We want to offer city councils a driverless street sweeper for pavements, squares and cycle paths. They buy by tender and test a machine before they accept it, so every figure here will be measured. Plan for 200 a year. It has to pick up leaves, cans, half-litre bottles and wet grit, work along kerbs on both sides, and keep its dust down. I'd like a swept lane of at least 1.5 m at 4 km/h, and at least 9 km/h between jobs. It runs for 6 hours on one charge, from the 48 V charging points that the depots already have.

It shares the pavement with people. When travelling it may be at most 2.7 m long, 1.9 m wide and 2.0 m high over everything that sticks out. Empty it stays under 1,000 kg, because of paving slabs and trailers. It must turn round within a 5 m circle, climb short 10% ramps fully laden and roll over 40 mm kerb lips. It must stop by itself before it reaches anyone, also on a wet 10% descent, with the detection and stopping functions at performance level d. It lives outdoors, in rain and road salt, and gets hosed down.

It carries 250 kg of litter in at least 150 litres, and 150 litres of water. Nobody is at the depot at night, so it has to empty itself into a pit in the floor, whose near edge lies 0.3 m behind the parked machine's tail. The councils also want a steerable washing nozzle at the front, fed at 6 bar, that reaches ahead and to both sides. Its mount should take other tools of up to 2 kg.

# The design

I start with the weight, because nearly every load follows from it. I budget 850 kg empty. With 250 kg of litter and 150 kg of water that makes 1,250 kg, and I calculate with 1,300. Six hours from a 51.2 V, 280 Ah battery (14.3 kWh, of which I use 12.9) leave 2,150 W on average. That figure decides how the litter is picked up.

**Turning round on a pavement**

Four wheels would stand more firmly. But with the same 1,412 mm wheelbase and an inner wheel at 35°, the turning centre lies about 2.5 m off the middle and the front corner sweeps a 6.9 m circle. One front wheel that steers 60° each way brings the centre to 1,412 / tan 60° = 815 mm. The guard's corners and the side brushes then stay within about 4.4 m. The price is stability. With the tank full and the bin empty I estimate 43% of the weight in front, and there the support triangle is only 475 × 0.57 = 271 mm wide on each side of the centre of gravity, so speed must fall as steering angle grows. The safety relay has to enforce that limit, so it needs the steering angle on two channels; the limit itself must be worked out from the measured height of the centre of gravity, and for a full stop in the bend, which throws weight toward the single wheel.

The front wheel then carries about 4.5 kN. Turning it at standstill on its 130 mm tyre takes roughly 0.7 × 4,500 × 0.0325 = 102 N m. A 400 W servo with a 50:1 head and a 54:18 spur stage gives 170. At a 40 mm lip the wheel is pushed back with 4.5 × 0.63 = 2.8 kN. Over 346 mm up to the lower bearing's shoulder, that bends the 50 mm kingpin with about 80 MPa before the notch effect, so it is 42CrMo4 with a blend at the shoulder. Two 10 mm S355 goosenecks carry the steering head. At their 148 mm high root, a 3 g shock gives 3 × 4,500 × 232 / 73,000 = 43 MPa.

A bought 3 kW transaxle with differential drives the rear wheels. A 10% ramp takes 1,275 N plus some 255 N of rolling resistance, or 197 N m a wheel. Rated torque is 130 and peak 400, so short ramps are possible and long ones above about 6% are not. The axle hangs on two trailing arms with coil-over dampers. They give 26 mm of bump travel, so a 40 mm lip ends on the bump rubbers.

**From the gutter to the bin**

Suction alone is the simple answer. A mouth 600 mm wide and 75 mm high at 24 m/s needs 3,900 m³/h, though, and at the efficiency of the fans I can buy that is over 3 kW. So I let brushes do the work. Two 570 mm side brushes push litter inward, a roller 604 mm wide throws it into a chute, and air only carries it up. Two 500 W fans draw 1,200 m³/h through 140 × 100 mm, which is 24 m/s.

Each side brush hangs on a parallelogram, so that its tilt stays the same as it drops. At 1° of outward swing its contact arc overlaps the roller by 15 mm, and the pair sweeps 1,660 mm. At 40° a brush reaches into gutters and corners, but leaves a strip of about 50 mm beside the roller that needs a second pass. A spring takes most of the head's weight, leaving about 65 N on the bristles. With friction 0.5 at 273 mm that is 9 N m, against the motor's 10. The actuators' rod ends are slotted, so a brush can ride up, or fold back at a kerb, without forcing a screw.

The roller turns at 550 rpm from an 800 W motor through a 4.5:1 toothed belt. Rubber skirts close its chamber. The front one is a powered flap that lifts its hem about 74 mm off the road to let a bottle in. A bottle that reaches the chute crosswise can jam, so both sloping walls have a clean-out cover on thumb nuts.

**Emptying with nobody there**

A bin tipped 130° in place would drop its load 400 mm inside the tail. So it first runs out 800 mm on slides and then tips. Its lip ends 400 mm behind the shell, and its wall slopes 40°, which should let wet grit slide as far as the rim, which is turned in by about 60 mm. The corners clear the floor by about 150 mm. The same slides carry the bin on the road: about 320 kg with litter and moving rails, times 3 for shocks, is 960 kg on a pair rated 1,000. That is close, and needs a road test.

A rim parallel to the slides would scrub its gasket all the way. I slant rim and gasket by 4° against slides that fall 1.5° the other way, so they meet only over the last 2.9 / sin 5.5° = 30 mm. The seal's 237 N of pressure costs 164 N of drag on a gritty rim. Two 500 N self-locking actuators pull the bin home. A worm gear motor tips it through a 13:45 chain with 165 N m, against an estimated 110 with the litter level. A heap at the front end can ask for more: 100 kg lying 170 mm ahead of the trunnions already takes 167. The tip motor's two cables run in a drag chain. A safety switch allows traction only with the bin home.

**Stopping for people**

Slope and braking shift up to 10% of the weight forward. On a wet 10% descent with friction 0.4, the braked rear wheels then keep 47% of it, and deceleration is 0.4 × 9.81 × 0.47 − 0.98 = 0.86 m/s². From 2.8 m/s that is 4.5 m, plus 0.8 m for overhang and response. Two radars at each end therefore watch 6 m in transit and 2.5 m up to 1.4 m/s. The drum brakes go on fully when current fails. A contact edge on the guard backs the radars up, but the washing head stands 124 mm ahead of it, so there the radars protect alone.

**Making 200 a year**

The frame is one MIG weldment of sawn S235 tube and laser-cut plate, then powder coated. Welding scatters, so the roller's pivot is shimmed, and the hood and upper flanks can be set 2 mm each way. The shell is nine panels of 4 mm ASA sheet, formed and routed; each is split so that it lifts off its mould. The lower flanks sit on rubber mounts: their outer brackets lie 720 mm from the middle, and 30 K of sun moves them 1.9 mm. The rubber gives 2, which leaves nothing for welding scatter, so the outer mounts still need more play. Lamp housings are injection moulded and open along the corner's diagonal. Camera pods and radar seats are printed in PA12. The tank is rotomoulded HDPE, 6 mm thick, held between foam pads that take up its scatter. Bin, chute and filter box are stainless sheet, because of salt. Bearing seats are turned and ground, and the steering gears hobbed and hardened.

The washing head uses two bought hollow servo joints of 20 N m, 100:1. A 2 kg tool 0.3 m off the tilt axis asks 6 N m. Hose and cables reach it through the hollow arm and then hang in free loops.

Assembly goes from the frame to axle, steering, battery, tank, roller, brush arms, filter and bin, then electrics and shell, with the washing head and the side brushes last. The filter lifts out under the powered lid. The roller comes out sideways through the lower door. The battery is badly placed for renewal: hood, tank and shelf must come off first.

**Against the brief**

Four things are still to be worked out, and the model that follows doesn't have them: the safety radars on the flanks, the speed limit in bends with its two-channel steering angle, the sloping plate that lets the bin empty completely, and the lower gearing that tips a heaped bin. All of them hold up its release, and so do more play in the lower flanks' mounts, a taller tank, the frame's zinc primer and wax, and the protection class that the steering servo, its encoder, the pumps, the water valve and some outside fittings still lack.

- Lane: met, 1.66 m. Sweeping at 4 km/h: to be tested; the radar field allows 5.
- Transit speed: met, 10 km/h.
- Six hours on 48 V: to be tested. Fans, roller and side brushes are rated 2,080 W together, so the 2,150 W average holds only if they run well below their ratings; otherwise the battery must grow. Charging: 252 Ah take over 4 hours through the 60 A fuse, and the councils must still say what voltage and contacts their points have.
- Size: met, about 2.44 m long, 1.67 m over the tucked brushes, 1.81 m high.
- Mass: to be weighed. The parts add up to about 892 kg without the harness, over my own 850 but under 1,000. Laden that is 1,292, so with the harness the loads must be recalculated for more than 1,300.
- Turning circle: met, 4.4 m.
- Laden 10% ramp: met for short climbs; motor heating to be tested.
- 40 mm lip: to be tested. The drive gives 3.1 kN at the tyres, and lifting the laden rear wheels over it takes some 8.6 × 0.53 = 4.6 kN, so it needs a rolling start. From standstill it is missed: the driving program must back off for a run-up, or the transaxle get a stronger motor, as lower gearing would cost the transit speed.
- Stopping distance: not yet shown ahead and behind. Of the 6 m field, 4.5 m of braking and 0.3 m of overhang leave 1.2 m, or 0.4 s for radar, relay and brakes to respond. That time has to be measured, and the transit speed cut if it is longer. Missed at the sides: no sensor there that sees people feeds the safety relay, so the driving computer alone protects anyone beside an outswung brush. Each flank needs a safety radar wired to that relay and set high enough to look over the turning brush; how far it looks has to be worked out. It will stop the machine for passers-by, but also for walls and parked cars, so how close to those a kerb can still be swept is to be tested. Performance level d: radars and bin switch have it; the whole chain is still to be assessed.
- Bottles, leaves, grit and dust: to be tested.
- Litter: the bin holds 165 litres, or 158 with the sloping plate asked for below, but its slides carry the 250 kg with only 4% to spare on a guessed shock, which must be measured or a stronger pair bought. Litter drops in at its front end, so how full it gets without levelling is to be tested. Water: to be tested. The tank holds about 153 litres to the brim, but the vent fitting ends 6 mm under its roof and traps some 2 litres of air, which leaves hardly any margin over 150, so the tank must be moulded taller. Four mist nozzles at 0.4 l/min empty it in an hour and a half, so six hours need four fillings or a pulsed mist; which one is to be settled with the councils.
- Self-emptying: reach met, the lip ends about 0.38 m behind the rearmost fitting. Emptying completely: missed, because the back wall's turned-in rim holds back a wedge of wet grit. A plate sloping from the bin's floor to the rim's edge must fill that pocket, with the bin's cover moved to studs outside because its nuts lie in there, and the bin must tip 8° further. That costs some 7 litres and leaves about 0.32 m of reach, barely past the pit's edge, so the slides' travel must be worked out anew. Tipping a bin that is heaped at its front end: missed by calculation, as half the load packed into the front half takes 125 × 9.81 × 0.19 = 233 N m. The tip motor must be geared lower for that, which slows it, and be tested with such a heap.
- Nozzle: reach met, as it pans from left over ahead to right; 2 kg met, with 6 of 20 N m. 6 bar: met by calculation. At 3 l/min the thin hose's 4 mm bore takes 0.56 bar a metre, which is 0.7 over 1.2 m, and I allow 0.3 for bends and fittings. A pump of 6 bar would leave about 5 at the nozzle, so the wash pump gives 7.5. The loss is to be measured.
- Rain, salt and hosing: sealed control units and gutters are in place. The transaxle's motor and the actuators of the brushes, roller and front flap hang in the spray, so they are bought to IP66, like the bin's, and are to be tested. The steering servo, its encoder, both pumps and the water valve stand over the open front wheel and are still specified without a protection class; they must be bought to IP66 too, like the stop buttons, beacons and charge lights, which have no class either. Against salt the frame has only its powder coat; it needs a zinc primer, and wax inside its tubes.
- Production at 200 a year: not costed.

design.py (build123d, millimetres) builds the pieces and their assembly, and ends with product, the parts list, where each made piece names the folder of its shop programs. Its other words: bodies: what moves as one, the first standing still; joins: how the copies of a body hold; joints: a tree, each at 0 in the pose drawn; stops: copies that meet at the end of a range; loops: pins that close a linkage; couples: gears, screws, belts and cables; rolls: how it runs on the floor; springs: their two ends; cables: drawn only; order: each copy with the way it comes from, and how far; show: about six seconds of the product at work; along: threaded on before the wire is fixed; carries: the load of its use; yearly: how many are made in a year; spec: the ratings, loads, sizes and flows of such a product; drives: what moves each axis; tools: tool points with their payload. Part 1 of 7:

FILE: design.py
"""Autonomous three-wheeled street sweeper. x runs forward from the rear axle, y to the left, z up from the road."""
import math
from contextlib import contextmanager
from functools import cache

from build123d import *


# ---------------------------------------------------------------- Shell
HALF = 550  # half the body's width
SKIN = 4  # formed ASA
GAP = 2  # half a panel gap
BOND = 0.15  # glue line
SILL, WAIST = 260, 740
TAIL_X, TAIL_SEAM, BAND_SEAM, BAND_X = -536, -288, 1319, 1635
TAIL_HALF, BAND_HALF = HALF - 10, HALF - 4  # at the corners of the lower body
SADDLE = (353, 563)
FLANK_R, FLANK_Z = 8000, 460  # radius of the upper flanks' crown and the height of its centre
BAY = 312  # half the width of the bin's opening
NOSE = [(700, 1651, 546), (770, 1651, 544), (815, 1629, 539), (955, 1686, 535), (1440, 1566, 458)]  # z, x of the tip, half width at the corner
NOSE_BLENDS = (60, -45, 50)  # radii between the nose's tiers; the hollow one is negative
TAIL = [(700, TAIL_X, 541), (940, TAIL_X, 530), (1440, TAIL_X, 490)]
CORNER_R, BOW_R, BOW = 210, 1200, (70, 330)  # plan of nose and tail: corner, middle, and how far the bow falls back over what width
ROOF_X, ROOF_Z, ROOF_R = 471, 1417, 3520  # the roof is one arc from the tail to the brow
BROW_AT, BROW_R = 16, 340  # degrees along that arc at which the brow begins, and its radius
ROOF_ARCS = [(4200, 5.1), (185, 42), (110, 16)]  # across the roof from its middle: radius and degrees
LID_EDGE_R, HOOD_EDGE_R = 16, 44
LID_SEAM = [(-600, 1228), (-360, 1214, 500), (130, 1299, 2600), (400, 1314, 1500), (640, 1311)]
ARCH, ARCH_R = (-3, 300), 288
FLARE = [(0, 566), (345, 566, 40), (392, 542, 30), (440, 470)]  # radius from the arch's centre, y
FRONT_ARCH = [(1106, SILL, 45), (1272, 636, 105), (1420, 620, 500), (1700, 540)]
SERVICE_DOOR, SERVICE_R = (302, 929, WAIST, 1170), 100  # x from, to, z from, to
FLAP = (-109, 96, 1067, 1191)
HATCH_X, STEP_X, STEP_Z, LOWER_DOOR_X, HATCH_Z = 412, (595, 711), 477, 1055, (321, 636)
HINGE_PIVOT, HINGE_OPEN = (-40, 22), 90  # from the seam, and in from the skin
SIDE_LIDAR, SIDE_CAMERA, SONAR, CHARGE_LIGHT, SILL_LAMP = (471, 1240), (335, 1198), (1056, 1187), (-142, 1127), (488, 287)
SCOOPS = {"front": ((1156, 900), 41, 178, 74), "rear": ((-105, 875), 147, 205, 64)}  # middle, slant, length, width
NOSE_LIDAR_Z, NOSE_CAMERA_Z, TAIL_CAMERA_Z, STOP_Z = 1097, 1003, 1072, 974
LIDAR_HOLE, POD_HOLE, SONAR_HOLE, STOP_HOLE = 92, 36, 20, 106
NOSE_SONAR, SONAR_D = (360, 1022), 25  # y, z
NOSE_STOP, VENT_Z, VENT = (135, 1030), 1025, 86  # y, z of the second stop button; the fans' two outlets in the tail
LAP = 5  # lamps, windows, grilles and scoops lie so far over the edge of their opening, and are bonded on that land
# Openings in the corners, seen along the diagonal: across, z
HEAD_LAMP = [(165, 1172, 4), (88, 1092, 60), (-52, 1071, 4), (-246, 1058, 10), (-243, 1133, 10), (-46, 1144, 4)]
HEAD_GUIDES = {"Indicator guide": ((-38, 1108), (96, 1124)), "Daylight guide": ((-205, 1095), (-58, 1106))}  # their centre lines
CORNER_WINDOW = [(44, 818, 14), (-55, 818, 22), (-63, 982, 14), (28, 982, 28)]
TAIL_LAMP = [(-112, 1179, 9), (-18, 1085, 60), (228, 1085, 10), (228, 1179, 10)]
TAIL_GUIDES = {name: ((start, z), (150, z)) for name, start, z in (("Tail guide", -50, 1160), ("Brake guide", -34, 1137), ("Turn guide", -4, 1110))}
TAIL_BAR = (-160, 160, 1108, 1170)  # width
GRILLE = (12, 312, 821, 946)  # width
GRILLE_SLATS = [(830, 1644), (868, 1658), (908, 1674)]  # z, x of the tip
NOSE_ARM = (60, 35, 683.5)  # width, height, z
MAST_Y, MAST_LEG, MAST_Z = 312, (70, 50), (1360, 1513, 1744, 1784, 1808)  # z: foot, top of the white sleeve, bar, beacons, top
MAST_PATCH = (-54, 54, 255, 440)

# ---------------------------------------------------------------- Frame
RAIL, POST, SLAT = (40, 80, 4), (40, 40, 3), (30, 30, 3)  # tubes: width, height, wall
NUT_HOLE, PROUD = 9, 0.6  # for a blind rivet nut M6; the height of its head
LUG_T = 10  # of all that takes an actuator's pin
INSIDE, RAIL_Y, OUTSIDE = 340, 360, 380  # y of the rails' faces and middle
RAIL_LOW, RAIL_Z, RAIL_TOP = 445, 485, 525
FRAME_REAR, REAR_POST_X, HOOP_X, FRONT_POST_X, FRAME_FRONT = -460, -300, ROOF_X, 1160, 1180
TOP_Z, SHELF_Z, FILTER_Z, REAR_TIE_X = 1170, 820, 890, -420  # upper faces of the top and middle rails
WAIST_Y, WAIST_RAIL, SILL_RAIL, SILL_RAIL_Z = 505, (-380, 1400), (280, 595), 252
LOWER_FIXINGS, BAND_FIXING, SILL_FIXING = (-240, 330, 900, 1200), 1345, 572  # x of the panels' brackets
FLANK_FIXINGS, HOOD_FIXINGS, SHOULDER_FIXINGS, TAIL_FIXINGS = (-190, 240), (1030, 1290), (-200, 210, 1010), (-360, -330)
BAND_SCREWS, TAIL_SCREWS, SADDLE_SCREWS = [(1590, -76), (1590, 76)], [(-25, 0), (25, 0)], (-150, 150)
GOOSENECK_Y, HEAD_Z, HEAD_T, NOSE_MEMBER_X = 135, 700, 12, 1585
SET_HOLES = (9.5, 16)  # for an M5 and its washer: the upper panels can be set 2 each way
DECK_T, BEARERS = 4, (-440, 150)

# ---------------------------------------------------------------- Wheels, rear axle and steering
TIGHT = 0.02  # of the taper bearings' ground seats, N6 and n5; the upper cone has as much play, and slides under the nut
JOURNAL, ROLLER_SEAT, HUB_SEAT, AXLE_D = 25.01, 52.01, 51.99, 24.99  # of a 6205 only the turning ring is tight: k5 with H6, M6 with g5
WHEEL_D, RIM_D, WHEELBASE = 516, 426, 1412
AXLE_Z = WHEEL_D / 2
TRACK, REAR_TYRE_W, FRONT_TYRE_W, WHEEL_OFFSET = 950, 140, 130, 50
WHEEL_BOLTS, WHEEL_TURN = (100, 6), 20  # circle and count; degrees
ARM_PIVOT, SHOCK_FOOT, SHOCK_TOP, BOUNCE = (370, 240), (-310, 173), (-310, 415), (-2, 4)  # x, z; degrees of droop and bump: 13 and 26 at the wheel
AXLE_SEAT, AXLE_BOLTS, SPRING_SEAT = 216, [(-35, 0), (35, 0)], 41
STEER, FORK_Y, FORK_T, CROWN_Z, CROWN_T, CROWN_BOLTS = 60, 80, 12, 535, 15, (80, 8, 22.5)
HEAD_BEARINGS, TAPER_W, HOUSING_LOW, HOUSING_BOLTS = (625.75, 700), (21.75, 18.25), 590, (140, 8, 22.5)  # z of the housing's shoulders
HOUSING_FLANGE, TOP_SEAL_Z, NIPPLE_Z = (166, 14), 721, 645  # diameter, thickness
MODULE, GEAR_TEETH, PINION_TEETH, GEAR_Z, GEAR_W, BACKLASH = 3, 54, 18, 750, 25, 0.2
SERVO_X, SERVO_Z, SERVO_BOLTS = WHEELBASE - MODULE * (GEAR_TEETH + PINION_TEETH) / 2, 800, (100, 4, 45)

# ---------------------------------------------------------------- Brush arms: u runs along the arm from its pivot, v inward
SWING_PIVOT, SWING_REST, SWING, HANGER_X = (1546, 300), 150, 40, 1590
HANGER_EARS, SWING_EARS, SWING_LEVER, SWING_FOOT = (411, 564), (422, 552), (70, 140), (1281, 234)  # z of their middles; length and angle; x, y
CHEEK_V, LINK_PINS, LINK_U, LINK, LINK_RISE, BRUSH_DROP = 13, (447, 511), 80, 250, 20, 32
STUD_U, STUD_V, RELIEF_Z, DAMPER_Z, CARRIER_BOLT_Z = (55, 345), -50, 534, 502, (448, 478)
CARRIER_Z, CARRIER_T, BRUSH_AT, BUFFER_AT, SPRAY_AT = 366, 6, (284, -120), (410, -50), (208, -225)
BRUSH_LEAN, BRUSH_TILT, TILT_SET, BRUSH_TOUCH = 1, 2, 3, 21.5  # degrees: a brush leans out, and forward by a tilt that can be set so far each way; the links drop until it bears on the road
SWEEP_SWING = 1  # the lane is swept at this swing, where the arc that a brush presses 10 onto the road overlaps the roller by 15; further out it reaches into gutters
BRUSH_MOTOR_BOLTS, BRUSH_BOLTS, BRUSH_FLANGE, BRUSH_D, BRUSH_Z, TUFTS = (130, 4, 45), (150, 3), (283, 306, 311), 570, 105, 48
GUARD_BAR, GUARD_BOLTS, GUARD_SPRAYS, GUARD_TIE = (1724, 250), (440, 525), [(-200, -12), (200, -12)], (1604, 358)
GUARD_REACH = 500  # half the bar's length, as far as the corners of the nose

# ---------------------------------------------------------------- Roller and its chamber
ROLLER_D, ROLLER_HALF, ROLLER_PIVOT, ROLLER_ARM, ROLLER_SLANT, ROLLER_LIFT = 430, 293, (1020, 403), 300, 218, 17.5
ROLLER_TOUCH, ROLLER_DROP = 0.7, 13  # degrees down: new bristles meet the road; 45 mm more for pressure and wear, to the foot of the slot in the skirt's strip
ROLLER_CORE, HUB_NOTCH = 250, (805, 858, 151)  # the drum leaves 90 of bristle; x from, to and z of that foot
ROLLER_ARM_Y, ROLLER_MOTOR_AT, ROLLER_RAM, ROLLER_RAM_FOOT = 335, (108.8, -28), 134, (624, 415)
ROLLER_SPRING, ROLLER_SPRING_FOOT, ROLLER_SPRING_Y = 180, (1067, 187), 349
LIGHT_SPRING_FOOT, EARTH_SCREW = (1067, 252), (527, 190)  # a second stud for less pressure, on smooth paving; the frame's earthing point
PULLEY_TEETH, PULLEY_Y, BELT_Y = (20, 90), 346, 373  # HTD 5M
CHAMBER_X, CHAMBER_Y, CHAMBER_LOW, CHAMBER_T = (515, 1168), 305, 135, 5
REAR_WALL, FRONT_WALL = [(515, 525), (515, 235), (545, 180), (545, 135)], [(1030, 135), (1030, 287), (883, 523)]
BRISTLE_HALF, DOORWAY_R, DOOR_TABS = CHAMBER_Y - 3, 222, (14, 60, 148)  # the roller comes out sideways; degrees round it to the door's screws
LITTER_HINGE, LITTER_OPEN, LITTER_LEVER, LITTER_RAM_FOOT, LITTER_RAM_Y = (1044, 177), 50, 56, (1110, 471), 195  # open, the front flap's hem is 75 above the road
SKIRT_X, SKIRT_Z, SKIRT_T, STRIP_Z, STRIP_JOINT = (540, 1168), (7, 177), 4, 152, 665
SKIRT_STUDS, KEEPER_X, CURTAIN_SCREWS, LATCH_SCREWS = (552, 745, 955, 1080, 1150), 700, (-270, -90, 90, 270), (602, 646)

# ---------------------------------------------------------------- Litter, air and water
CHUTE_OUTER, CHUTE_INNER = [(402, 300), (370, 300), (280, 390), (280, 865), (240, 905), (216, 905)], [(216, 1005), (290, 1005), (380, 915), (380, 445), (400, 425)]
CHUTE_HALF, MOUTH_HALF, SHEET = 70, 260, 2  # 1200 m3/h rise through 140 x 100 at 24 m/s, which lifts gravel of 10; the bends pass a bottle of 65 x 200 end-on
BIN_X, BIN_HALF, BIN_Z, APRON_Y, APRON_Z = (-538, 200), 270, (428, 884), 296, (190, 402)  # 165 litres
TRUNNION, BIN_TRAVEL, BIN_SLOPE, BIN_TIP = (-174, 620), 800, 1.5, 130  # the slides fall toward the tail
RIM_Z, RIM_SLANT = 876, 4  # the bin is a wedge whose rim falls toward the front, so that it meets its gasket only on the last 30 of the way home
SLIDE_H, SLIDE_RISE = 140, 30  # the slides' height; their middle lies so far over the trunnions, clear of the actuators
SLIDE_TOP = SLIDE_RISE + SLIDE_H / 2
CHAIN_PITCH, SPROCKET_TEETH, CHAIN_SPAN, SPROCKET_BOLTS = 12.7, (13, 45), 485, (64, 6)  # ISO 606 08B-1
FILTER_X, FILTER_HALF, FILTER_TOP, BAFFLE_X, FILTER_MIDDLE, FAN_Y = (-380, 210), 305, 1048, 40, -170, 140
BATTERY_X, BATTERY_BOLTS, TANK, STRAPS = 825, (480, 640), (570, 670, 430), (690, 960)
LID_HINGE, LID_OPEN, LID_RAM_FOOT, LID_RAM_EYE, LID_RIB_Y = (420, 1368), 60, (410, 1010), (260, 1290), 240
PANEL_X, PANEL_SCREWS, SHELF_SCREWS, SERVICE_SCREWS = (320, 920), (540, 890), (520, 1122), (-80, 40)
PUMP_Z, PUMP_Y, PUMP_PLATE_SCREWS = 880, 220, (800, 960)

# ---------------------------------------------------------------- Washing head
PAN_X, PAN_CAP, PAN_BARREL, TILT_Z, TILT_BARREL, TILT_D, TILT_FLANGE_D = 1781, (663, 720), (608, 661), 509.8, (1755, 1864), 112, 135
TILT_BACK, NOSE_BLOCK, JOINT_LENGTH = 1712, (1728, 1828, 565), 90
JOINT_BACK, JOINT_OUTPUT, TOOL_STUDS = (76, 6), (24, 50), (120, 6)  # the servo joint's screws; the tool flange's studs
JOINT_SOCKET, TOOL_SOCKET_AT = (0, -22, 18), 210  # in a pocket at the joint's back; degrees round the tool flange


# ---------------------------------------------------------------- Features that the pieces share
X, Y, Z = Vector(1, 0, 0), Vector(0, 1, 0), Vector(0, 0, 1)
CUT, KEEP = Mode.SUBTRACT, Mode.INTERSECT
RIGHT, LEFT = -1, 1
SIDES = (RIGHT, LEFT)


def polar(r, angle, about=(0, 0)):
    return about[0] + r * math.cos(math.radians(angle)), about[1] + r * math.sin(math.radians(angle))


def circle_of(d, count, start=0, about=(0, 0)):
    return [polar(d / 2, start + 360 * k / count, about) for k in range(count)]


def grid(xs, ys):
    return [(x, y) for x in xs for y in ys]


def corners(length, width, about=(0, 0)):
    return grid((about[0] - length / 2, about[0] + length / 2), (about[1] - width / 2, about[1] + width / 2))


def outline(points, r=0):
    """A face through corners (x, y), each rounded by its own third number or by r."""
    spots, edges, ends = [Vector(*p[:2]) for p in points], [], []
    for k, (p, here) in enumerate(zip(points, spots)):
        radius = p[2] if len(p) > 2 else r
        back, on = (spots[k - 1] - here).normalized(), (spots[(k + 1) % len(spots)] - here).normalized()
        half = math.radians(back.get_angle(on)) / 2
        ends.append((here + back * radius / math.tan(half), here + on * radius / math.tan(half)))
        if radius:
            edges.append(Edge.make_three_point_arc(ends[-1][0], here + (back + on).normalized() * radius * (1 / math.sin(half) - 1), ends[-1][1]))
    edges += [Edge.make_line(a[1], b[0]) for a, b in zip(ends, ends[1:] + ends[:1]) if (a[1] - b[0]).length > 1e-4]
    face = Face(Wire.combine(edges, 1e-4)[0])
    return face if face.normal_at().Z > 0 else -face


def beside(points, by):
    """The line that runs so far to the left of a line through corners (x, y) or (x, y, radius)."""
    ways = [(Vector(*b[:2]) - Vector(*a[:2])).normalized() for a, b in zip(points, points[1:])]
    line = []
    for p, a, b in zip(points, ways[:1] + ways, ways + ways[-1:]):
        spot = Vector(*p[:2]) + Z.cross(a + b) * by / (1 + a.dot(b))
        line.append((spot.X, spot.Y, *(max(r - math.copysign(1, a.cross(b).Z) * by, 0) for r in p[2:])))
    return line


def inset(points, by):
    """The corners of a closed outline that is so much smaller all round."""
    turn = sum(a[0] * b[1] - a[1] * b[0] for a, b in zip(points, points[1:] + points[:1]))
    return beside(points[-1:] + points + points[:1], math.copysign(1, turn) * by)[1:-1]


def shrunk(points, by):
    return outline(inset(points, by))


def folded(points, t, r=None):
    """The section of bent sheet that lies to the left of a line, with inside radius r."""
    r = r or t
    turns = [(Vector(*b) - Vector(*a)).cross(Vector(*c) - Vector(*b)).Z for a, b, c in zip(points, points[1:], points[2:])]
    line = [points[0], *((*p, r + t * (turn > 0)) for p, turn in zip(points[1:], turns)), points[-1]]
    return outline(line + beside(line, t)[::-1])


def oval(length, width):
    """Four arcs: round ends and long flanks."""
    a, b, end = length / 2, width / 2, width / 4
    flank = ((a - end) ** 2 + b * b - end * end) / (2 * (b - end))
    x, y = polar(end, math.degrees(math.atan2(flank - b, a - end)), (a - end, 0))
    return Face(Wire([Edge.make_three_point_arc(*((k * u, k * v) for u, v in arc)) for k in (1, -1) for arc in ([(x, -y), (a, 0), (x, y)], [(x, y), (0, b), (-x, y)])]))


def disc(d, at=(0, 0)):
    return Pos(*at) * Face(Wire.make_circle(d / 2))


def oblong(x0, x1, y0, y1, r=0):
    return outline([(x0, y0), (x1, y0), (x1, y1), (x0, y1)], r)


def slab(face, start, end, plane=Plane.XY, mode=Mode.ADD):
    """Extrudes a flat outline between two heights over a plane."""
    extrude(plane.offset(start) * face, end - start, dir=plane.z_dir, mode=mode)


def block(x0, x1, y0, y1, z0, z1, r=0, mode=Mode.ADD):
    slab(oblong(x0, x1, y0, y1, r), z0, z1, mode=mode)


def discs(d, start, end, spots=((0, 0),), plane=Plane.XY, mode=Mode.ADD):
    add([plane * Pos(*p, min(start, end)) * Solid.make_cylinder(d / 2, abs(end - start)) for p in spots], mode=mode)


def holes(d, spots=((0, 0),), start=-2000, end=2000, plane=Plane.XY):
    discs(d, start, end, spots, plane, CUT)


def turned(profile, mode=Mode.ADD, at=Location()):
    """Revolves corners (diameter, z) or (diameter, z, radius) about z."""
    revolve(at * (Plane.XZ * outline([(p[0] / 2, *p[1:]) for p in profile])), Axis.Z.located(at), mode=mode)


def plate(face, t):
    slab(face, -t / 2, t / 2)


def tube(start, end, width, height, wall):
    """Rectangular tube along x."""
    slab(oblong(-width / 2, width / 2, -height / 2, height / 2, wall + 1), start, end, Plane.YZ)
    slab(oblong(wall - width / 2, width / 2 - wall, wall - height / 2, height / 2 - wall, 1), start, end, Plane.YZ, CUT)


def hexagon(across):
    return outline(circle_of(across / math.cos(math.pi / 6), 6))


def at(x=0, y=0, z=0, up=Z, along=None):
    """A place: where a piece's origin lies, and the ways of its z and x."""
    up = Vector(up)
    return Plane((x, y, z), along or (Y if abs(up.X) > 0.01 else X), up).location


def upright(y, x=0, z=0):
    """The place of a plate that is drawn as seen from the right side."""
    return at(x, y, z, -Y, X)


def across(x, y=0, z=0):
    """The place of a plate that is drawn as seen from the front."""
    return at(x, y, z, X, Y)


def crosswise(x, z, y=0):
    """The place of a tube that runs across the vehicle; its -y side faces forward."""
    return at(x, y, z, Z, Y)


def standing(x, y):
    """The place of an upright tube; its +z side faces forward."""
    return at(x, y, 0, X, Z)


def outward(spot, y):
    """A place on the left side at (x, z), whose z points away from the middle."""
    return at(spot[0], y, spot[1], Y, X)


FLIP = Rot(180, 0, 0)


def chamfered(profile, c=0.5):
    """A turned profile with a lead-in chamfer at each outer corner."""
    spots, line = [Vector(d / 2, z) for d, z in profile], []
    turn = sum(a.cross(b).Z for a, b in zip(spots, spots[1:] + spots[:1]))
    for a, p, b in zip(spots[-1:] + spots, spots, spots[1:] + spots[:1]):
        back, on = (a - p).normalized(), (b - p).normalized()
        line += [p + back * c, p + on * c] if p.X and abs(back.dot(on)) < 0.01 and on.cross(back).Z * turn > 0 else [p]
    return [(2 * p.X, p.Y) for p in line]


def stepped(start, outside, inside=None):
    """The profile of a shaft or sleeve: each step is (diameter, the z at which it ends)."""
    def side(steps):
        return [p for (d, end), begin in zip(steps, [start] + [z for _, z in steps]) for p in ((d, begin), (d, end))]
    return side(outside) + side(inside or [(0, outside[-1][1])])[::-1]


def lathed(start, outside, inside=None):
    turned(chamfered(stepped(start, outside, inside)))


def tapped(d, depth, place, spots=((0, 0),)):
    """Blind tapped holes in the face at a place, drilled three pitches deeper."""
    holes(d, spots, -depth, 0, Plane(place))
    holes(d - PITCH[d], spots, -depth - 3 * PITCH[d], 0, Plane(place))


KEYS = {14: (5, 5, 3, 2.3), 20: (6, 6, 3.5, 2.8), 30: (8, 7, 4, 3.3)}  # DIN 6885 by shaft: width, height, depth in the shaft and in the hub


def key_place(d, z):
    return at(d / 2 - KEYS[d][2], 0, z, X, Z)


def key_face(width, length):
    return oblong(-length / 2, length / 2, -width / 2, width / 2, width / 2)


def key_seat(d, z, length):
    slab(key_face(KEYS[d][0], length), 0, 10, Plane(key_place(d, z)), CUT)


def keyway(d):
    block(0, d / 2 + KEYS[d][3], -KEYS[d][0] / 2, KEYS[d][0] / 2, -1000, 1000, mode=CUT)


PIECES, EVEN = {}, {}  # the parts list; the axis along which each piece is its own mirror image
STEEL, STRONG, SHAFT, STAINLESS = "mild steel S235", "structural steel S355", "steel C45", "stainless steel 304"
ALU, ALU_SHEET, ALU_TUBE = "aluminium 6061-T6", "aluminium 5052-H32", "aluminium 6063-T6"
WHITE, BLACK, ZINC, BRONZE, DARK = "#ececec paint", "#1d1e1f paint", "zinc steel", "#8a7058 paint", "#151515 plastic"


def made(name, material, finish, even="z", **more):
    """Enters a piece that the shop makes in the parts list."""
    def enter(make):
        EVEN[name] = even
        PIECES[name] = {"folder": make.__name__[5:], "material": material, "finish": finish, **more}
        return cache(make)
    return enter


def bought(name, sold_as, finish, grams, material="steel", even="y", **more):
    """Enters a bought piece in the parts list."""
    def enter(make):
        EVEN[name] = even
        PIECES[name] = {"bought": sold_as, "material": material, "finish": finish, "grams": grams, **more}
        return cache(make)
    return enter


PITCH = {3: 0.5, 4: 0.7, 5: 0.8, 6: 1, 8: 1.25, 10: 1.5, 12: 1.75}


def threads(d, start, end, spots=((0, 0),), male=False, pitch=None):
    return [{"male": male, "d": d, "pitch": pitch or PITCH[d], "from": [*p, start], "to": [*p, end]} for p in spots]


# ---------------------------------------------------------------- The shell's outer form
def flank_y(z):
    """Half the body's width at a height."""
    return HALF + math.sqrt(FLANK_R**2 - (max(z, WAIST) - FLANK_Z) ** 2) - math.sqrt(FLANK_R**2 - (WAIST - FLANK_Z) ** 2)


def flank_lean(z):
    return math.degrees(math.asin((z - FLANK_Z) / FLANK_R)) if z > WAIST else 0


def plan(tip, half, wall=0, taper=3, length=2400):
    """The left half of the nose or tail in plan: a bow, a corner and a flank that tapers toward it."""
    way = math.copysign(1, tip)
    line = beside([(tip, -200), (tip, half - BOW[1], BOW_R), (tip - way * BOW[0], half, CORNER_R), (tip - way * length, half + (length - BOW[0]) * math.tan(math.radians(taper)))], way * wall)
    return outline([*line, (line[-1][0], -200)])


@cache
def hull(front, wall=0):
    """The upper body's crowned flanks with the nose or the tail."""
    rows = NOSE if front else TAIL
    if front:
        rows = [(z, x + wall, row[2]) for row, (x, z) in zip(rows, beside([(x, z) for z, x, _ in rows], wall))]
    tiers = [Solid.extrude(Pos(0, 0, a[0]) * plan(a[1], a[2], wall), (b[1] - a[1], b[2] - a[2], b[0] - a[0])) for a, b in zip(rows, rows[1:])]
    centre = HALF - math.sqrt(FLANK_R**2 - (WAIST - FLANK_Z) ** 2)
    arc = [Vector(-600, *polar(FLANK_R - wall, a, (centre, FLANK_Z))) for a in (1, 4, 8)]
    rim = [arc[2], Vector(-600, 0, arc[2].Z), Vector(-600, 0, arc[0].Z), arc[0]]
    crown = Solid.extrude(Face(Wire([Edge.make_three_point_arc(*arc), *(Edge.make_line(p, q) for p, q in zip(rim, rim[1:]))])), X * 2300)
    left = tiers[0].fuse(*tiers[1:]).solid().split(Plane.ZX)
    for (z, _, _), radius in zip(rows[1:], NOSE_BLENDS if front else ()):
        left = left.fillet(abs(radius - wall), [e for e in left.edges() if abs((e @ 0.5).Z - z) < 0.01 and (e @ 0.5).X > 0 and (e @ 0.5).Y > 1]).solid()
    left = (left & crown).solid()
    return (left + left.mirror(Plane.XZ)).solid()


@cache
def roof(wall=0):
    """The roof's cross section, swept along the roof's arc and on over the brow."""
    arcs, centre, angle, last = [], (0, ROOF_Z), 90, 0
    for radius, turn in ROOF_ARCS:
        centre = polar(last - radius, angle, centre)
        arcs.append([Vector(ROOF_X, *polar(radius - wall, angle - turn * f, centre)) for f in (0, 0.5, 1)])
        angle, last = angle - turn, radius
    other = lambda p: Vector(p.X, -p.Y, p.Z)
    eave = Vector(ROOF_X, *polar(220, angle - 90, (arcs[-1][2].Y, arcs[-1][2].Z)))
    rim = [arcs[-1][2], eave, other(eave), other(arcs[-1][2])]
    arcs = [[other(arcs[0][2]), arcs[0][0], arcs[0][2]], *arcs[1:], *([other(p) for p in arc] for arc in arcs[1:])]
    across = Face(Wire.combine([*(Edge.make_three_point_arc(*arc) for arc in arcs), *(Edge.make_line(p, q) for p, q in zip(rim, rim[1:]))])[0])
    main = Axis((ROOF_X, 0, ROOF_Z - ROOF_R), Y)
    x, z = polar(ROOF_R - BROW_R, 90 - BROW_AT, (ROOF_X, ROOF_Z - ROOF_R))
    shell = Solid.revolve(across.rotate(main, -20), 20 + BROW_AT, main) + Solid.revolve(across.rotate(main, BROW_AT), 70, Axis((x, 0, z), Y))
    under = Plane.XZ.offset(-560) * outline([(-640, 600), (1720, 600), (1720, 975), (1560, 1000), (1400, 1070), (900, 1180), (ROOF_X, 1205), (0, 1175), (-640, 1020)])
    return (shell + Solid.extrude(under, -Y * 1120)).solid()


def kink(solid, edge):
    """The angle between the two faces at an edge."""
    a, b = (face.normal_at(edge @ 0.5) for face in solid.faces() if edge in face.edges())
    return a.get_angle(b)


@cache
def upper_body(front, wall=0):
    body = (hull(front, wall) & roof(wall)).solid()
    if front:
        left = (body & Solid.make_box(1450, 600, 900, Plane((300, 0, WAIST - 25)))).solid()
        left = left.fillet(HOOD_EDGE_R - wall, [e for e in left.edges() if 3 < kink(left, e) < 60])
        return (left + left.mirror(Plane.XZ)).solid()
    return body.fillet(LID_EDGE_R - wall, [e for e in body.edges() if (e @ 0.5).X < TAIL_SEAM and min((e @ 0).Z, (e @ 1).Z) > 1100])


@cache
def lower_body(wall=0):
    """The left lower flank with its tail corner and wheel-arch flare."""
    side = Solid.extrude(Pos(0, 0, -200) * plan(TAIL_X, TAIL_HALF, wall, length=2100), Z * 1400).split(Plane.XZ.offset(wall - HALF))
    line = beside(FLARE, -wall)
    flare = Pos(ARCH[0], 0, ARCH[1]) * Rot(0, 90, 0) * Solid.revolve(outline([*line, (0, line[-1][1])]), 360, Axis.Y)
    return (side + flare).solid()


@cache
def band_body(wall=0):
    left = Solid.extrude(Pos(0, 0, 500) * plan(BAND_X, BAND_HALF, wall, 1, 400), Z * 280).split(Plane.ZX)
    return (left + left.mirror(Plane.XZ)).solid()


@cache
def shell(front):
    zone = Solid.make_box(1250, 1300, 800, Plane((540 if front else -640, -650, WAIST - 10)))
    return ((upper_body(front) & zone) - upper_body(front, SKIN)).solid()


def on_flank(x, z, slant=0):
    """The place of a fitting on the left flank: its z points out of the skin."""
    return at(x, flank_y(z), z, (0, *polar(1, flank_lean(z))), X) * Rot(0, 0, -slant)


def on_nose(z):
    (z0, x0, _), (z1, x1, _) = NOSE[-2:]
    return at(x0 + (x1 - x0) * (z - z0) / (z1 - z0), 0, z, (z1 - z0, 0, x0 - x1), -Y)


def on_tail(z):
    return at(TAIL_X, 0, z, -X, Y)


def on_bow(rows, y, z):
    """The place of a fitting on the left of the nose or the tail, where the skin bows back."""
    (z0, x0, half0), (z1, x1, half1) = rows[-2:]
    way, rise, fall = math.copysign(1, x0), Vector(x1 - x0, half1 - half0, z1 - z0), math.atan2(*BOW)
    start = Vector(x0, half0 - BOW[1] - BOW_R * math.tan(fall / 2), z0) + rise * (z - z0) / rise.Z
    turn = min(math.asin((y - start.Y) / BOW_R), fall)
    back = BOW_R * (1 - math.cos(turn)) + (y - start.Y - BOW_R * math.sin(turn)) * math.tan(turn)
    along = Vector(-way * math.sin(turn), math.cos(turn))
    return at(start.X - way * back, y, z, along.cross(rise) * way, along * -way)


def corner(front, side=LEFT):
    """The plane across a corner's diagonal."""
    out = Vector(1 if front else -1, side, 0)
    return Plane((1500 if front else -400, 400 * side, 0), Z.cross(out), out)


def corner_opening(points, front, side):
    return corner(front, side).offset(100), outline([(x * side, z, max(r, 4)) for x, z, r in inset(points, LAP)]), 170


def twin(place, side, even="y"):
    """A place on the left as it is on that side, for a piece that is its own mirror image along its axis even."""
    p, other = Plane(place), lambda v: Vector(v.X, -v.Y, v.Z)
    return place if side == LEFT else Plane(other(p.origin), other(p.x_dir) * (-1 if even == "x" else 1), other(p.z_dir) * (-1 if even == "z" else 1)).location


# ---------------------------------------------------------------- Panels: outlines from the side, and openings (plane, outline, depth each way)
def door_cut():
    x0, x1, z0, z1 = SERVICE_DOOR
    return [(x0 - GAP, z0 + GAP), (x0 - GAP, z1 + GAP, SERVICE_R + GAP), (x1 + GAP, z1 + GAP, SERVICE_R + GAP), (x1 + GAP, z0 + GAP)]


def hood_outline():
    return outline([(SADDLE[1] + GAP, 1500), (SADDLE[1] + GAP, SERVICE_DOOR[3] + GAP), *door_cut()[2:], (1800, WAIST + GAP), (1800, 1500)])


def roof_outline(x0, x1):
    return (outline([*beside(LID_SEAM, GAP), (640, 1500), (-600, 1500)]) & oblong(x0, x1, 0, 1490)).face()


def under_seam(x0, x1):
    return (outline([*beside(LID_SEAM, -GAP), (640, 0), (-600, 0)]) & oblong(x0, x1, WAIST + GAP, 1490)).face()


def saddle_outline():
    return roof_outline(SADDLE[0] + GAP, SADDLE[1] - GAP)


def lid_outline():
    return roof_outline(-590, SADDLE[0] - GAP)


def tail_outline():
    return under_seam(-590, TAIL_SEAM - GAP)


def upper_flank_outline():
    return (under_seam(TAIL_SEAM + GAP, SADDLE[1] - GAP) - outline(door_cut())).face()


def lower_flank_outline():
    x, z = ARCH
    arch = [(x - ARCH_R, 262, 22), (x - ARCH_R, z + ARCH_R, ARCH_R), (x + ARCH_R, z + ARCH_R, ARCH_R), (x + ARCH_R, SILL, 28)]
    doors = beside([(STEP_X[0], SILL), (STEP_X[0], HATCH_Z[0]), (HATCH_X, HATCH_Z[0], 22), (HATCH_X, HATCH_Z[1], 38), (LOWER_DOOR_X, HATCH_Z[1], 38), (LOWER_DOOR_X, SILL)], GAP)
    whole = outline([(-560, 312), *arch, *doors, *FRONT_ARCH, (1700, WAIST - GAP), (-560, WAIST - GAP)])
    return (whole & oblong(-600, BAND_SEAM - GAP, 0, WAIST)).face()


def band_outline():
    return (outline([(0, SILL), *FRONT_ARCH, (1700, WAIST), (0, WAIST)]) & oblong(BAND_SEAM + GAP, 1690, 0, WAIST - GAP)).face()


def opening(place, face):
    return Plane(place), face, 25


def scoop_opening(which, side):
    middle, slant, length, width = SCOOPS[which]
    return opening(twin(on_flank(*middle, slant), side), oval(length, width))


def vent_face(grow=0):
    a = VENT / 2 + grow
    return oblong(-a, a, -a, a, 10 + grow)


def hood_openings():
    y0, y1, z0, z1 = GRILLE
    return [opening(on_nose(NOSE_LIDAR_Z), disc(LIDAR_HOLE)), opening(on_nose(NOSE_CAMERA_Z), disc(POD_HOLE)),
            opening(Location(on_bow(NOSE, *NOSE_STOP).position, on_nose(NOSE_STOP[1]).orientation), disc(STOP_HOLE)),
            *(opening(twin(on_bow(NOSE, *NOSE_SONAR), side), disc(SONAR_HOLE)) for side in SIDES),
            *(cut for side in SIDES for cut in (corner_opening(HEAD_LAMP, True, side), corner_opening(CORNER_WINDOW, True, side), scoop_opening("front", side),
                                                opening(twin(on_flank(*SONAR), side), disc(SONAR_D + 0.2)), (Plane.YZ.offset(1640), oblong((y0 + LAP) * side, (y1 - LAP) * side, z0 + LAP, z1 - LAP, 12 - LAP), 70)))]


def tail_openings():
    return [*(corner_opening(TAIL_LAMP, False, side) for side in SIDES), opening(on_tail(TAIL_CAMERA_Z), disc(POD_HOLE)), opening(on_tail(STOP_Z), disc(STOP_HOLE)),
            *(opening(twin(on_bow(TAIL, FAN_Y, VENT_Z), side), vent_face()) for side in SIDES),
            *((Plane((TAIL_X, 0, 0), -Y, -X), face, 60) for face in (oblong(*TAIL_BAR, 10), oblong(-BAY, BAY, WAIST - 60, 897, 12)))]


def upper_flank_openings(side):
    return [*(opening(twin(on_flank(*spot), side), face) for spot, face in ((SIDE_LIDAR, disc(LIDAR_HOLE)), (SIDE_CAMERA, disc(POD_HOLE)), (CHARGE_LIGHT, oblong(-5, 5, -42, 42, 4.5)))),
            scoop_opening("rear", side), opening(twin(door_place(FLAP), side), door_face(FLAP, GAP, 28))]


def lower_flank_openings(side):
    return [opening(twin(on_flank(*SILL_LAMP), side), oblong(-61, 61, -13, 13, 4)),
            (Plane((TAIL_X + 24, side * BAY, TRUNNION[1] - 10), Y, -X), oblong(-20, 20, 2 - SLIDE_TOP, 76, 6), 25)]  # for the bin's slide and actuator


def saddle_openings():
    x0, x1, y0, y1 = MAST_PATCH
    return [(Plane((ROOF_X, 0, ROOF_Z - 20)), oblong(x0 + LAP, x1 - LAP, (y0 + LAP) * side, (y1 - LAP) * side, 25 - LAP), 40) for side in SIDES]


def band_openings():
    return [(Plane.YZ.offset(BAND_X), oblong(-52, 52, NOSE_ARM[2] - 20, NOSE_ARM[2] + 20, 5), 20)]


def door_place(door):
    return on_flank((door[0] + door[1]) / 2, (door[2] + door[3]) / 2)


def door_face(door, grow, r, foot_r=None):
    """A door's outline about its middle; y points down."""
    a, b = (door[1] - door[0]) / 2 + grow, (door[3] - door[2]) / 2 + grow
    return outline([(-a, -b, r + grow), (a, -b, r + grow), (a, b, foot_r or r + grow), (-a, b, foot_r or r + grow)])


def trim(face, openings=(), start=-700, end=700):
    """Trims a formed panel to its outline between two y, and cuts its openings."""
    slab(face, -end, -start, Plane.XZ, KEEP)
    if openings:
        add([Solid.extrude(plane.offset(-depth) * cut, plane.z_dir * 2 * depth) for plane, cut, depth in openings], mode=CUT)


def other_hand(part):
    with BuildPart() as p:
        add(part.mirror(Plane.XZ))
    return p.part


@made("Hood", "ASA", WHITE)
def make_hood():
    with BuildPart() as p:
        add(shell(True))
        trim(hood_outline(), hood_openings())
    return p.part


@made("Roof saddle", "ASA", WHITE)
def make_roof_saddle():
    with BuildPart() as p:
        add(shell(False))
        trim(saddle_outline(), saddle_openings())
    return p.part


@made("Lid", "ASA", WHITE)
def make_lid():
    with BuildPart() as p:
        add(shell(False))
        trim(lid_outline())
    return p.part


@made("Tail panel", "ASA", WHITE)
def make_tail_panel():
    with BuildPart() as p:
        add(shell(False))
        trim(tail_outline(), tail_openings())
    return p.part


@made("Left upper flank", "ASA", WHITE)
def make_left_upper_flank():
    with BuildPart() as p:
        add(shell(False))
        trim(upper_flank_outline(), upper_flank_openings(LEFT), start=0)
    return p.part


@made("Right upper flank", "ASA", WHITE)
def make_right_upper_flank():
    return other_hand(make_left_upper_flank())


@made("Left lower flank", "ASA", WHITE)
def make_left_lower_flank():
    with BuildPart() as p:
        add(lower_body())
        add(lower_body(SKIN), mode=CUT)
        trim(lower_flank_outline(), lower_flank_openings(LEFT), start=BAY)
    return p.part


@made("Right lower flank", "ASA", WHITE)
def make_right_lower_flank():
    return other_hand(make_left_lower_flank())


@made("Nose band", "ASA", WHITE)
def make_nose_band():
    with BuildPart() as p:
        add(band_body())
        add(band_body(SKIN), mode=CUT)
        trim(band_outline(), band_openings())
    return p.part


def crowned(face, start=0, end=SKIN):
    """A layer between two depths that is curved to the flank's crown, which touches z = 0."""
    layer = at(-400, 0, -FLANK_R, X) * (Solid.make_cylinder(FLANK_R - start, 800) - Solid.make_cylinder(FLANK_R - end, 800))
    add(layer & Solid.extrude(Pos(0, 0, -20) * face, Z * 25))


@made("Service door", "ASA", WHITE, "x")
def make_service_door():
    with BuildPart() as p:
        crowned(door_face(SERVICE_DOOR, -GAP, SERVICE_R, 2))
    return p.part


@made("Flap", "ASA", WHITE, "x")
def make_flap():
    with BuildPart() as p:
        crowned(door_face(FLAP, -GAP, 28))
    return p.part


@made("Hatch", "ASA", WHITE)
def make_hatch():
    with BuildPart() as p:
        plate(shrunk([(HATCH_X, HATCH_Z[0], 22), (STEP_X[0], HATCH_Z[0], 4), (STEP_X[0], STEP_Z, 6), (STEP_X[1], STEP_Z, 22), (STEP_X[1], HATCH_Z[1], 4), (HATCH_X, HATCH_Z[1], 38)], GAP), SKIN)
    return p.part


@made("Lower door", "ASA", WHITE)
def make_lower_door():
    with BuildPart() as p:
        plate(shrunk([(STEP_X[0], SILL - GAP, 4), (LOWER_DOOR_X, SILL - GAP, 4), (LOWER_DOOR_X, HATCH_Z[1], 38), (STEP_X[1], HATCH_Z[1], 4), (STEP_X[1], STEP_Z, 22), (STEP_X[0], STEP_Z, 6)], GAP), SKIN)
    return p.part


# The seals lie behind the seams: each is bonded to one panel, and the other presses its lip in by 1.3
SEAL_FOOT, SEAL_LIP, SEAL_BACK, GUTTER_BACK = SKIN + 0.1, SKIN - 1.3, 8, 10  # depths under the skin's outside
GUTTER, DOOR_LAP = (-14, -4, 5, 10), 7.5  # across the seam: foot, channel and lip; half the width of a door's seal
SEAM_Z = 1312  # of the saddle's lower edges


@cache
def under_skin(depth):
    return upper_body(False, depth) if depth < SEAL_BACK else (hull(False, depth) & roof(depth)).solid()


def gutter(line):
    """Follows a seam as it is seen from the side, with its lip on the left; what gets into the gap runs off in the channel."""
    def band(start, end):
        return Solid.extrude(Plane.XZ.offset(-600) * outline(beside(line, start) + beside(line, end)[::-1]), -Y * 1200)

    foot, channel, lip, edge = GUTTER
    strip = (band(foot, edge) & under_skin(SEAL_LIP)) - under_skin(GUTTER_BACK)
    add(strip - (band(foot - 1, lip - 1) - under_skin(SEAL_FOOT)) - (band(channel, lip) - under_skin(SEAL_BACK)))


GUTTER_STRIP, LIP_STRIP = "self-adhesive EPDM sponge gutter profile 24 x 7.3, {} long", "self-adhesive EPDM sponge lip profile 15 x 5.3, 700 long, with a moulded corner"


@bought("Lid seal", GUTTER_STRIP.format(3000), "black foam", 170, "foam")
def make_lid_seal():
    with BuildPart() as p:
        gutter([*LID_SEAM[:3], (SADDLE[0], SEAM_Z), (SADDLE[1] + GUTTER[0] - BOND, SEAM_Z)])
    return p.part


@bought("Rear gutter", GUTTER_STRIP.format(1060), "black foam", 60, "foam")
def make_rear_gutter():
    with BuildPart() as p:
        gutter([(SADDLE[0], SEAM_Z + GUTTER[3] + BOND), (SADDLE[0], 1500)])
    return p.part


@bought("Front gutter", GUTTER_STRIP.format(1360), "black foam", 80, "foam")
def make_front_gutter():
    with BuildPart() as p:
        gutter([(SADDLE[1], 1500), (SADDLE[1], SERVICE_DOOR[3] + DOOR_LAP)])
        add(upper_body(True, SEAL_LIP + 0.1), mode=Mode.INTERSECT)  # the lip follows the hood's rounder shoulders
    return p.part

def door_seal(hand):
    """Up one side of a service door's opening, as it is seen from inside, and along half its top; the sill stays open, to drain."""
    zone = oblong(0, 400 * hand, -300, (SERVICE_DOOR[3] - SERVICE_DOOR[2]) / 2 - DOOR_LAP - 2)
    for outer, depths in ((DOOR_LAP, (SEAL_FOOT, SEAL_BACK)), (4 - DOOR_LAP, (SEAL_LIP, SEAL_BACK - 1))):
        crowned(((door_face(SERVICE_DOOR, outer, SERVICE_R, 1) - door_face(SERVICE_DOOR, -DOOR_LAP, SERVICE_R, 1)) & zone).face(), *depths)


@bought("Left door seal", LIP_STRIP + ", left", "black foam", 24, "foam")
def make_left_door_seal():
    with BuildPart() as p:
        door_seal(-1)
    return p.part


@bought("Right door seal", LIP_STRIP + ", right", "black foam", 24, "foam")
def make_right_door_seal():
    with BuildPart() as p:
        door_seal(1)
    return p.part


HINGE = "concealed gooseneck torque hinge 80, opens 90 degrees, 1.5 N m, bond-on"


@bought("Hinge base", HINGE, DARK, 60, "PA6-GF30", "z")
def make_hinge_base():
    with BuildPart() as p:
        x, y = HINGE_PIVOT
        block(x - 30, x + 30, SKIN + 0.1, 8, -40, 40)
        block(x + 18, x + 28, 8, y - 4, -30, 30)  # stop
        for z in (-40, 30.2):
            slab(outline([(x - 9, 8), (x + 9, 8), (x + 9, y + 9, 8), (x - 9, y + 9, 8)]), z, z + 9.8)
        discs(6, -40, 40, [HINGE_PIVOT])
    return p.part


@bought("Hinge arm", HINGE, DARK, 90, "PA6-GF30", "z")
def make_hinge_arm():
    with BuildPart() as p:
        x, y = HINGE_PIVOT
        discs(116, -30, 30, [HINGE_PIVOT])
        holes(104, [HINGE_PIVOT])
        block(x - 4, 60, 6, 100, -30, 30, mode=KEEP)
        block(10, 60, SKIN + 0.1, 8, -30, 30)
        block(x - 4, x + 4, y, y + 54, -30, 30)
        discs(16, -30, 30, [HINGE_PIVOT])
        holes(6.1, [HINGE_PIVOT])
    return p.part


LOCK = "electric door lock 12 V 6 W with sprung bolt, ejector, door contact and release cord, bond-on"
LOCK_DEEP, LOCK_THROW, PUSH_TRAVEL = 16, 12, 5


@bought("Door catch", LOCK, DARK, 110, "PA6", "z")
def make_door_catch():
    with BuildPart() as p:
        block(-50, -4, SKIN + 0.1, 26, -20, 20)
        for side in SIDES:
            block(-4, 20, 6, 18, side * 11, side * 20)  # ejector and contact
        block(-DOOR_LAP - 1, DOOR_LAP + 1, 0, SEAL_BACK + 1, -20, 20, mode=CUT)  # it bridges the door's seal
        holes(7.1, [(LOCK_DEEP, 0)], -20, plane=Plane.YZ)
        holes(12, [(LOCK_DEEP, 0)], -24 - LOCK_THROW, -20, Plane.YZ)
    return p.part


@bought("Door bolt", LOCK, ZINC, 12, even="z")
def make_door_bolt():
    with BuildPart() as p:
        turned(stepped(-24, [(11.8, -20), (7, 16)]), at=across(0, LOCK_DEEP))
    return p.part


@bought("Door strike", "steel strike 20 x 36 with an eye for a bolt of 7, bond-on", ZINC, 16, even="z")
def make_door_strike():
    with BuildPart() as p:
        block(9, 29, SKIN + 0.1, 6, -18, 18)
        block(9, 12, 6, LOCK_DEEP + 8, -9, 9)
        slab(oblong(LOCK_DEEP - 3.7, LOCK_DEEP + 3.7, -5.5, 5.5, 3), 0, 14, Plane.YZ, CUT)
    return p.part


PUSH_CATCH = "push-to-open magnetic latch 20 N, bond-on"  # a push on the flap lets it spring ajar, with or without power


@bought("Flap catch", PUSH_CATCH, DARK, 25, "PA6", "z")
def make_flap_catch():
    with BuildPart() as p:
        slab(outline([(-25, SKIN + 0.1), (-4, SKIN + 0.1), (-4, 13), (24, 13), (24, 34), (-25, 34)]), -12, 12)
        holes(10.1, [(15, 0)], -20, 0, Plane.XZ)
        holes(13, [(15, 0)], -24 - PUSH_TRAVEL, -20, Plane.XZ)
    return p.part


@bought("Flap plunger", PUSH_CATCH, DARK, 5, "PA6", "z")
def make_flap_plunger():
    with BuildPart() as p:
        turned(stepped(6, [(10, 20), (12.8, 24)]), at=at(15, up=Y))
    return p.part


@bought("Flap strike", "steel strike plate 20 x 36 for a magnetic catch, bond-on", ZINC, 10, even="z")
def make_flap_strike():
    with BuildPart() as p:
        block(5, 25, SKIN + 0.1, 6, -18, 18)
    return p.part


@bought("Cord mount", "tie mount 40 x 40, bond-on", DARK, 8, "ABS")
def make_cord_mount():
    with BuildPart() as p:
        block(-20, 20, -20, 20, 0, 3, 4)  # for a door's check cord
        block(-8, 8, -4, 4, 3, 11)
        holes(4, [(0, 6)], plane=Plane.XZ)
    return p.part


# ---------------------------------------------------------------- Lamps, sensors and trim in the panels
INLAY, LENS = (-2.19, -0.19), (-4.8, -2.3)  # depths of the two faces of a lamp's rim, which lies on the skin, and of the lens on that rim
LAMP_BLACK = "#202020 plastic"


def along_corner(face, front, start=-100, taper=0):
    """A prism along a corner's diagonal, which is the way its mould opens."""
    face, way = corner(front).offset(start) * face, corner(front).z_dir * (200 - start)
    return Solid.extrude_taper(face, way, taper) if taper else Solid.extrude(face, way)


def inlay(points, front, faces=INLAY):
    """A piece that covers an opening in a corner and follows the skin."""
    add((along_corner(shrunk(points, BOND), front) & hull(front, faces[0])) - hull(front, faces[1]))


LAMP_DEEP, LAMP_WALL, GUIDE_T, GUIDE_DEEP, LED_T = 10, 2, 10, 20, 3


def lamp_well(points, front, wall=0):
    floor = outline([(x, z, max(r, 2 + wall)) for x, z, r in inset(points, 10.9 - wall)])
    return along_corner(floor, front, taper=-1) - hull(front, LAMP_DEEP + wall)


def guide_place(line):
    """In the corner's plane: x runs along the guide, y out through the skin."""
    return Plane(line[0], Vector(line[1]) - Vector(line[0]), Z).location * Rot(90, 0, 0)


@cache
def skin_along(guide):
    """Five points of the skin over a light guide."""
    front, line = guide in HEAD_GUIDES, (HEAD_GUIDES | TAIL_GUIDES)[guide]
    plane, length = Plane(corner(front).location * guide_place(line)), round(math.dist(*line))
    rays = [Axis(plane.from_local_coords((length * k / 4, 300)), -plane.y_dir) for k in range(5)]
    return [(length * k / 4, round(plane.to_local_coords(hull(front).find_intersection_points(ray)[0][0]).Y, 1)) for k, ray in enumerate(rays)]


def blade(guide, start=0, end=GUIDE_DEEP):
    """Stands edge-on through the floor of its lamp, and follows the skin between two depths."""
    edge, back = ([(x, y - deep) for x, y in skin_along(guide)] for deep in (start, end))
    arcs = [Edge.make_three_point_arc(*side[k:k + 3]) for side in (edge, back) for k in (0, 2)]
    plate(Face(Wire.combine([*arcs, *(Edge.make_line(edge[k], back[k]) for k in (0, -1))])[0]), GUIDE_T)


def led_strip(guide):
    """Bonded along a guide's back edge, it lights the whole length."""
    blade(guide, GUIDE_DEEP, GUIDE_DEEP + LED_T)


def guide_slots(front, guides):
    t = GUIDE_T + 0.2
    return [corner(front).location * guide_place(line) * Pos(-0.3, -100, -t / 2) * Solid.make_box(round(math.dist(*line)) + 0.6, 300, t) for line in guides.values()]


def lamp(points, front, guides):
    """A dark housing with a rim, and a slot in its floor for each light guide."""
    inlay(points, front)
    add(lamp_well(points, front, LAMP_WALL) & hull(front, -1))
    add(lamp_well(points, front), mode=CUT)
    add(guide_slots(front, guides), mode=CUT)


@made("Left head lamp", "ASA", LAMP_BLACK)
def make_left_head_lamp():
    with BuildPart() as p:
        lamp(HEAD_LAMP, True, HEAD_GUIDES)
    return p.part


@made("Left tail lamp", "ASA", LAMP_BLACK)
def make_left_tail_lamp():
    with BuildPart() as p:
        lamp(TAIL_LAMP, False, TAIL_GUIDES)
    return p.part


@made("Left head lens", "PC", "clear")
def make_left_head_lens():
    with BuildPart() as p:
        inlay(HEAD_LAMP, True, LENS)
    return p.part


@made("Left tail lens", "PC", "clear")
def make_left_tail_lens():
    with BuildPart() as p:
        inlay(TAIL_LAMP, False, LENS)
    return p.part


@made("Indicator guide", "acrylic", "#e6d21e plastic")
def make_indicator_guide():
    with BuildPart() as p:
        blade("Indicator guide")
    return p.part


@made("Daylight guide", "acrylic", "#d8d8dc plastic")
def make_daylight_guide():
    with BuildPart() as p:
        blade("Daylight guide")
    return p.part


@made("Tail guide", "acrylic", "#d02c38 plastic")
def make_tail_guide():
    with BuildPart() as p:
        blade("Tail guide")
    return p.part


@made("Brake guide", "acrylic", "#e8303c plastic")
def make_brake_guide():
    with BuildPart() as p:
        blade("Brake guide")
    return p.part


@made("Turn guide", "acrylic", "#b8a818 plastic")
def make_turn_guide():
    with BuildPart() as p:
        blade("Turn guide")
    return p.part


LED_STRIP = "flexible LED strip 12 V 2 W, {}, 10 x 3, IP67, bond-on"


@bought("Indicator LEDs", LED_STRIP.format("amber"), "white plastic", 8, "PC", "z")
def make_indicator_leds():
    with BuildPart() as p:
        led_strip("Indicator guide")
    return p.part


@bought("Daylight LEDs", LED_STRIP.format("white"), "white plastic", 8, "PC", "z")
def make_daylight_leds():
    with BuildPart() as p:
        led_strip("Daylight guide")
    return p.part


@bought("Tail LEDs", LED_STRIP.format("red"), "white plastic", 8, "PC", "z")
def make_tail_leds():
    with BuildPart() as p:
        led_strip("Tail guide")
    return p.part


@bought("Brake LEDs", LED_STRIP.format("red"), "white plastic", 8, "PC", "z")
def make_brake_leds():
    with BuildPart() as p:
        led_strip("Brake guide")
    return p.part


@bought("Turn LEDs", LED_STRIP.format("amber"), "white plastic", 8, "PC", "z")
def make_turn_leds():
    with BuildPart() as p:
        led_strip("Turn guide")
    return p.part


HEADLIGHT, HEADLIGHT_D, WELL_FLOOR, CORNER_RADAR = (1560, 463, 930), 42, 56, (-8, 858)  # x, y, z of its seat; depth along the diagonal, and across and z


def window_well(wall=0):
    """Its back steps forward into a wall that faces along the road."""
    x, _, z = HEADLIGHT
    seat = outline([(x - wall, z - 34 + wall), (x - wall, z + 100), (x - 200, z + 100), (x - 200, z - 41 + wall)])
    return along_corner(shrunk(CORNER_WINDOW, 8.5 - wall), True, WELL_FLOOR - wall, -1) - Solid.extrude(Plane.XZ * seat, Y * 600)


@cache
def window_blank():
    with BuildPart() as p:
        inlay(CORNER_WINDOW, True)
        add(window_well(LAMP_WALL) & hull(True, -1))
        add(window_well(), mode=CUT)
    return p.part


@made("Left corner window", "ASA", "#303032 plastic")
def make_left_corner_window():
    with BuildPart() as p:
        add(window_blank())
        holes(HEADLIGHT_D, start=-5, end=1, plane=Plane(across(*HEADLIGHT)))
    return p.part


@made("Left corner lens", "PC", "clear")
def make_left_corner_lens():
    with BuildPart() as p:
        inlay(CORNER_WINDOW, True, LENS)
    return p.part


@bought("Headlight", "LED dipped-beam projector lamp 12 V 15 W, 1100 lm, lens 42, with driver, switching input and heat sink, IP67, bond-on", "chrome", 190, "aluminium")
def make_headlight():
    with BuildPart() as p:
        turned([*stepped(-56, [(50, -LAMP_WALL), (HEADLIGHT_D - 2 * BOND, 2)])[:-2], (HEADLIGHT_D - 20, 14, 18), (0, 14), (0, -56)])
        for z in range(-50, -20, 7):
            turned(stepped(z, [(52, z + 4)], [(30, z + 4)]), CUT)  # fins
    return p.part


@made("Left grille", "ASA", LAMP_BLACK)
def make_left_grille():
    with BuildPart() as p:
        y0, y1, z0, z1 = GRILLE
        add(Solid.extrude(Plane.YZ.offset(1560) * oblong(y0 + BOND, y1 - BOND, z0 + BOND, z1 - BOND, 12), X * 160) & hull(True, INLAY[0] - 0.4))
        for z, tip in GRILLE_SLATS:
            blade = Solid.extrude(Plane.XZ * outline([(tip - 60, z - 2), (tip + 1, z - 1.4), (tip + 1, z + 1.4), (tip - 60, z + 2)]), Y * y1)
            add(blade & Solid.extrude(Pos(0, 0, z - 5) * (plan(tip, NOSE[2][2]) & outline([(1560, y0 + 10), (1720, y0 + 13), (1720, y1 - 13), (1560, y1 - 10)])).face(), Z * 10))
            slab(oblong(y0 + 16, y1 - 16, z + 7, z + 18, 4), 1550, 1720, Plane.YZ, CUT)  # cooling air
        add(hull(True, INLAY[1]), mode=CUT)
    return p.part


@made("Right head lamp", "ASA", LAMP_BLACK)
def make_right_head_lamp():
    return other_hand(make_left_head_lamp())


@made("Right tail lamp", "ASA", LAMP_BLACK)
def make_right_tail_lamp():
    return other_hand(make_left_tail_lamp())


@made("Right head lens", "PC", "clear")
def make_right_head_lens():
    return other_hand(make_left_head_lens())


@made("Right tail lens", "PC", "clear")
def make_right_tail_lens():
    return other_hand(make_left_tail_lens())


@made("Right corner lens", "PC", "clear")
def make_right_corner_lens():
    return other_hand(make_left_corner_lens())


@made("Right corner window", "ASA", "#303032 plastic")
def make_right_corner_window():
    return other_hand(make_left_corner_window())


@made("Right grille", "ASA", LAMP_BLACK)
def make_right_grille():
    return other_hand(make_left_grille())


@made("Tail bar", "acrylic", "#40181a plastic")
def make_tail_bar():
    with BuildPart() as p:
        y0, y1, z0, z1 = TAIL_BAR
        for inset, top, mode in ((0.08, 11, Mode.ADD), (2.6, 8.5, CUT)):
            body = Solid.extrude_taper(Pos(0, 0, -SKIN) * oblong(y0 + inset, y1 - inset, inset - (z1 - z0) / 2, (z1 - z0) / 2 - inset, 10 - inset), Z * (top + SKIN), 1)
            add(body.chamfer(4 - inset / 2, None, body.edges().group_by(Axis.Z)[-1]), mode=mode)
    return p.part


@bought("Tail LED strip", "LED strip 12 V 3 W, red, 280 x 12, IP67, bond-on", "#d02c38 plastic", 25, "PC")
def make_tail_led_strip():
    with BuildPart() as p:
        block(-140, 140, -6, 6, 2, 8.4, 2)
    return p.part


# Two safety radars at each end look through the skin, 10 degrees down, over the brushes' whole lane; at the nose they see down to 270 at 0.3 m ahead of the washing head, and the road from 0.8 m.
# The safety relay picks their field by the wheel speed: 2.5 m up to 1.4 m/s (sweeping, reversing) and 6 m in transit at 2.8 m/s.
# With 0.8 m for overhang and response, the rear brakes need 1.9 and 5.3 m on a wet descent of 10% (friction 0.4). The contact edge backs them up at creeping speed.
NOSE_RADAR, TAIL_RADAR, RADAR_DIP = (210, 590), (352, 380), 10  # y, z; degrees
RADAR_FACE = Pos(0, 0, -SKIN - 7) * Rot(-RADAR_DIP, 0, 0)
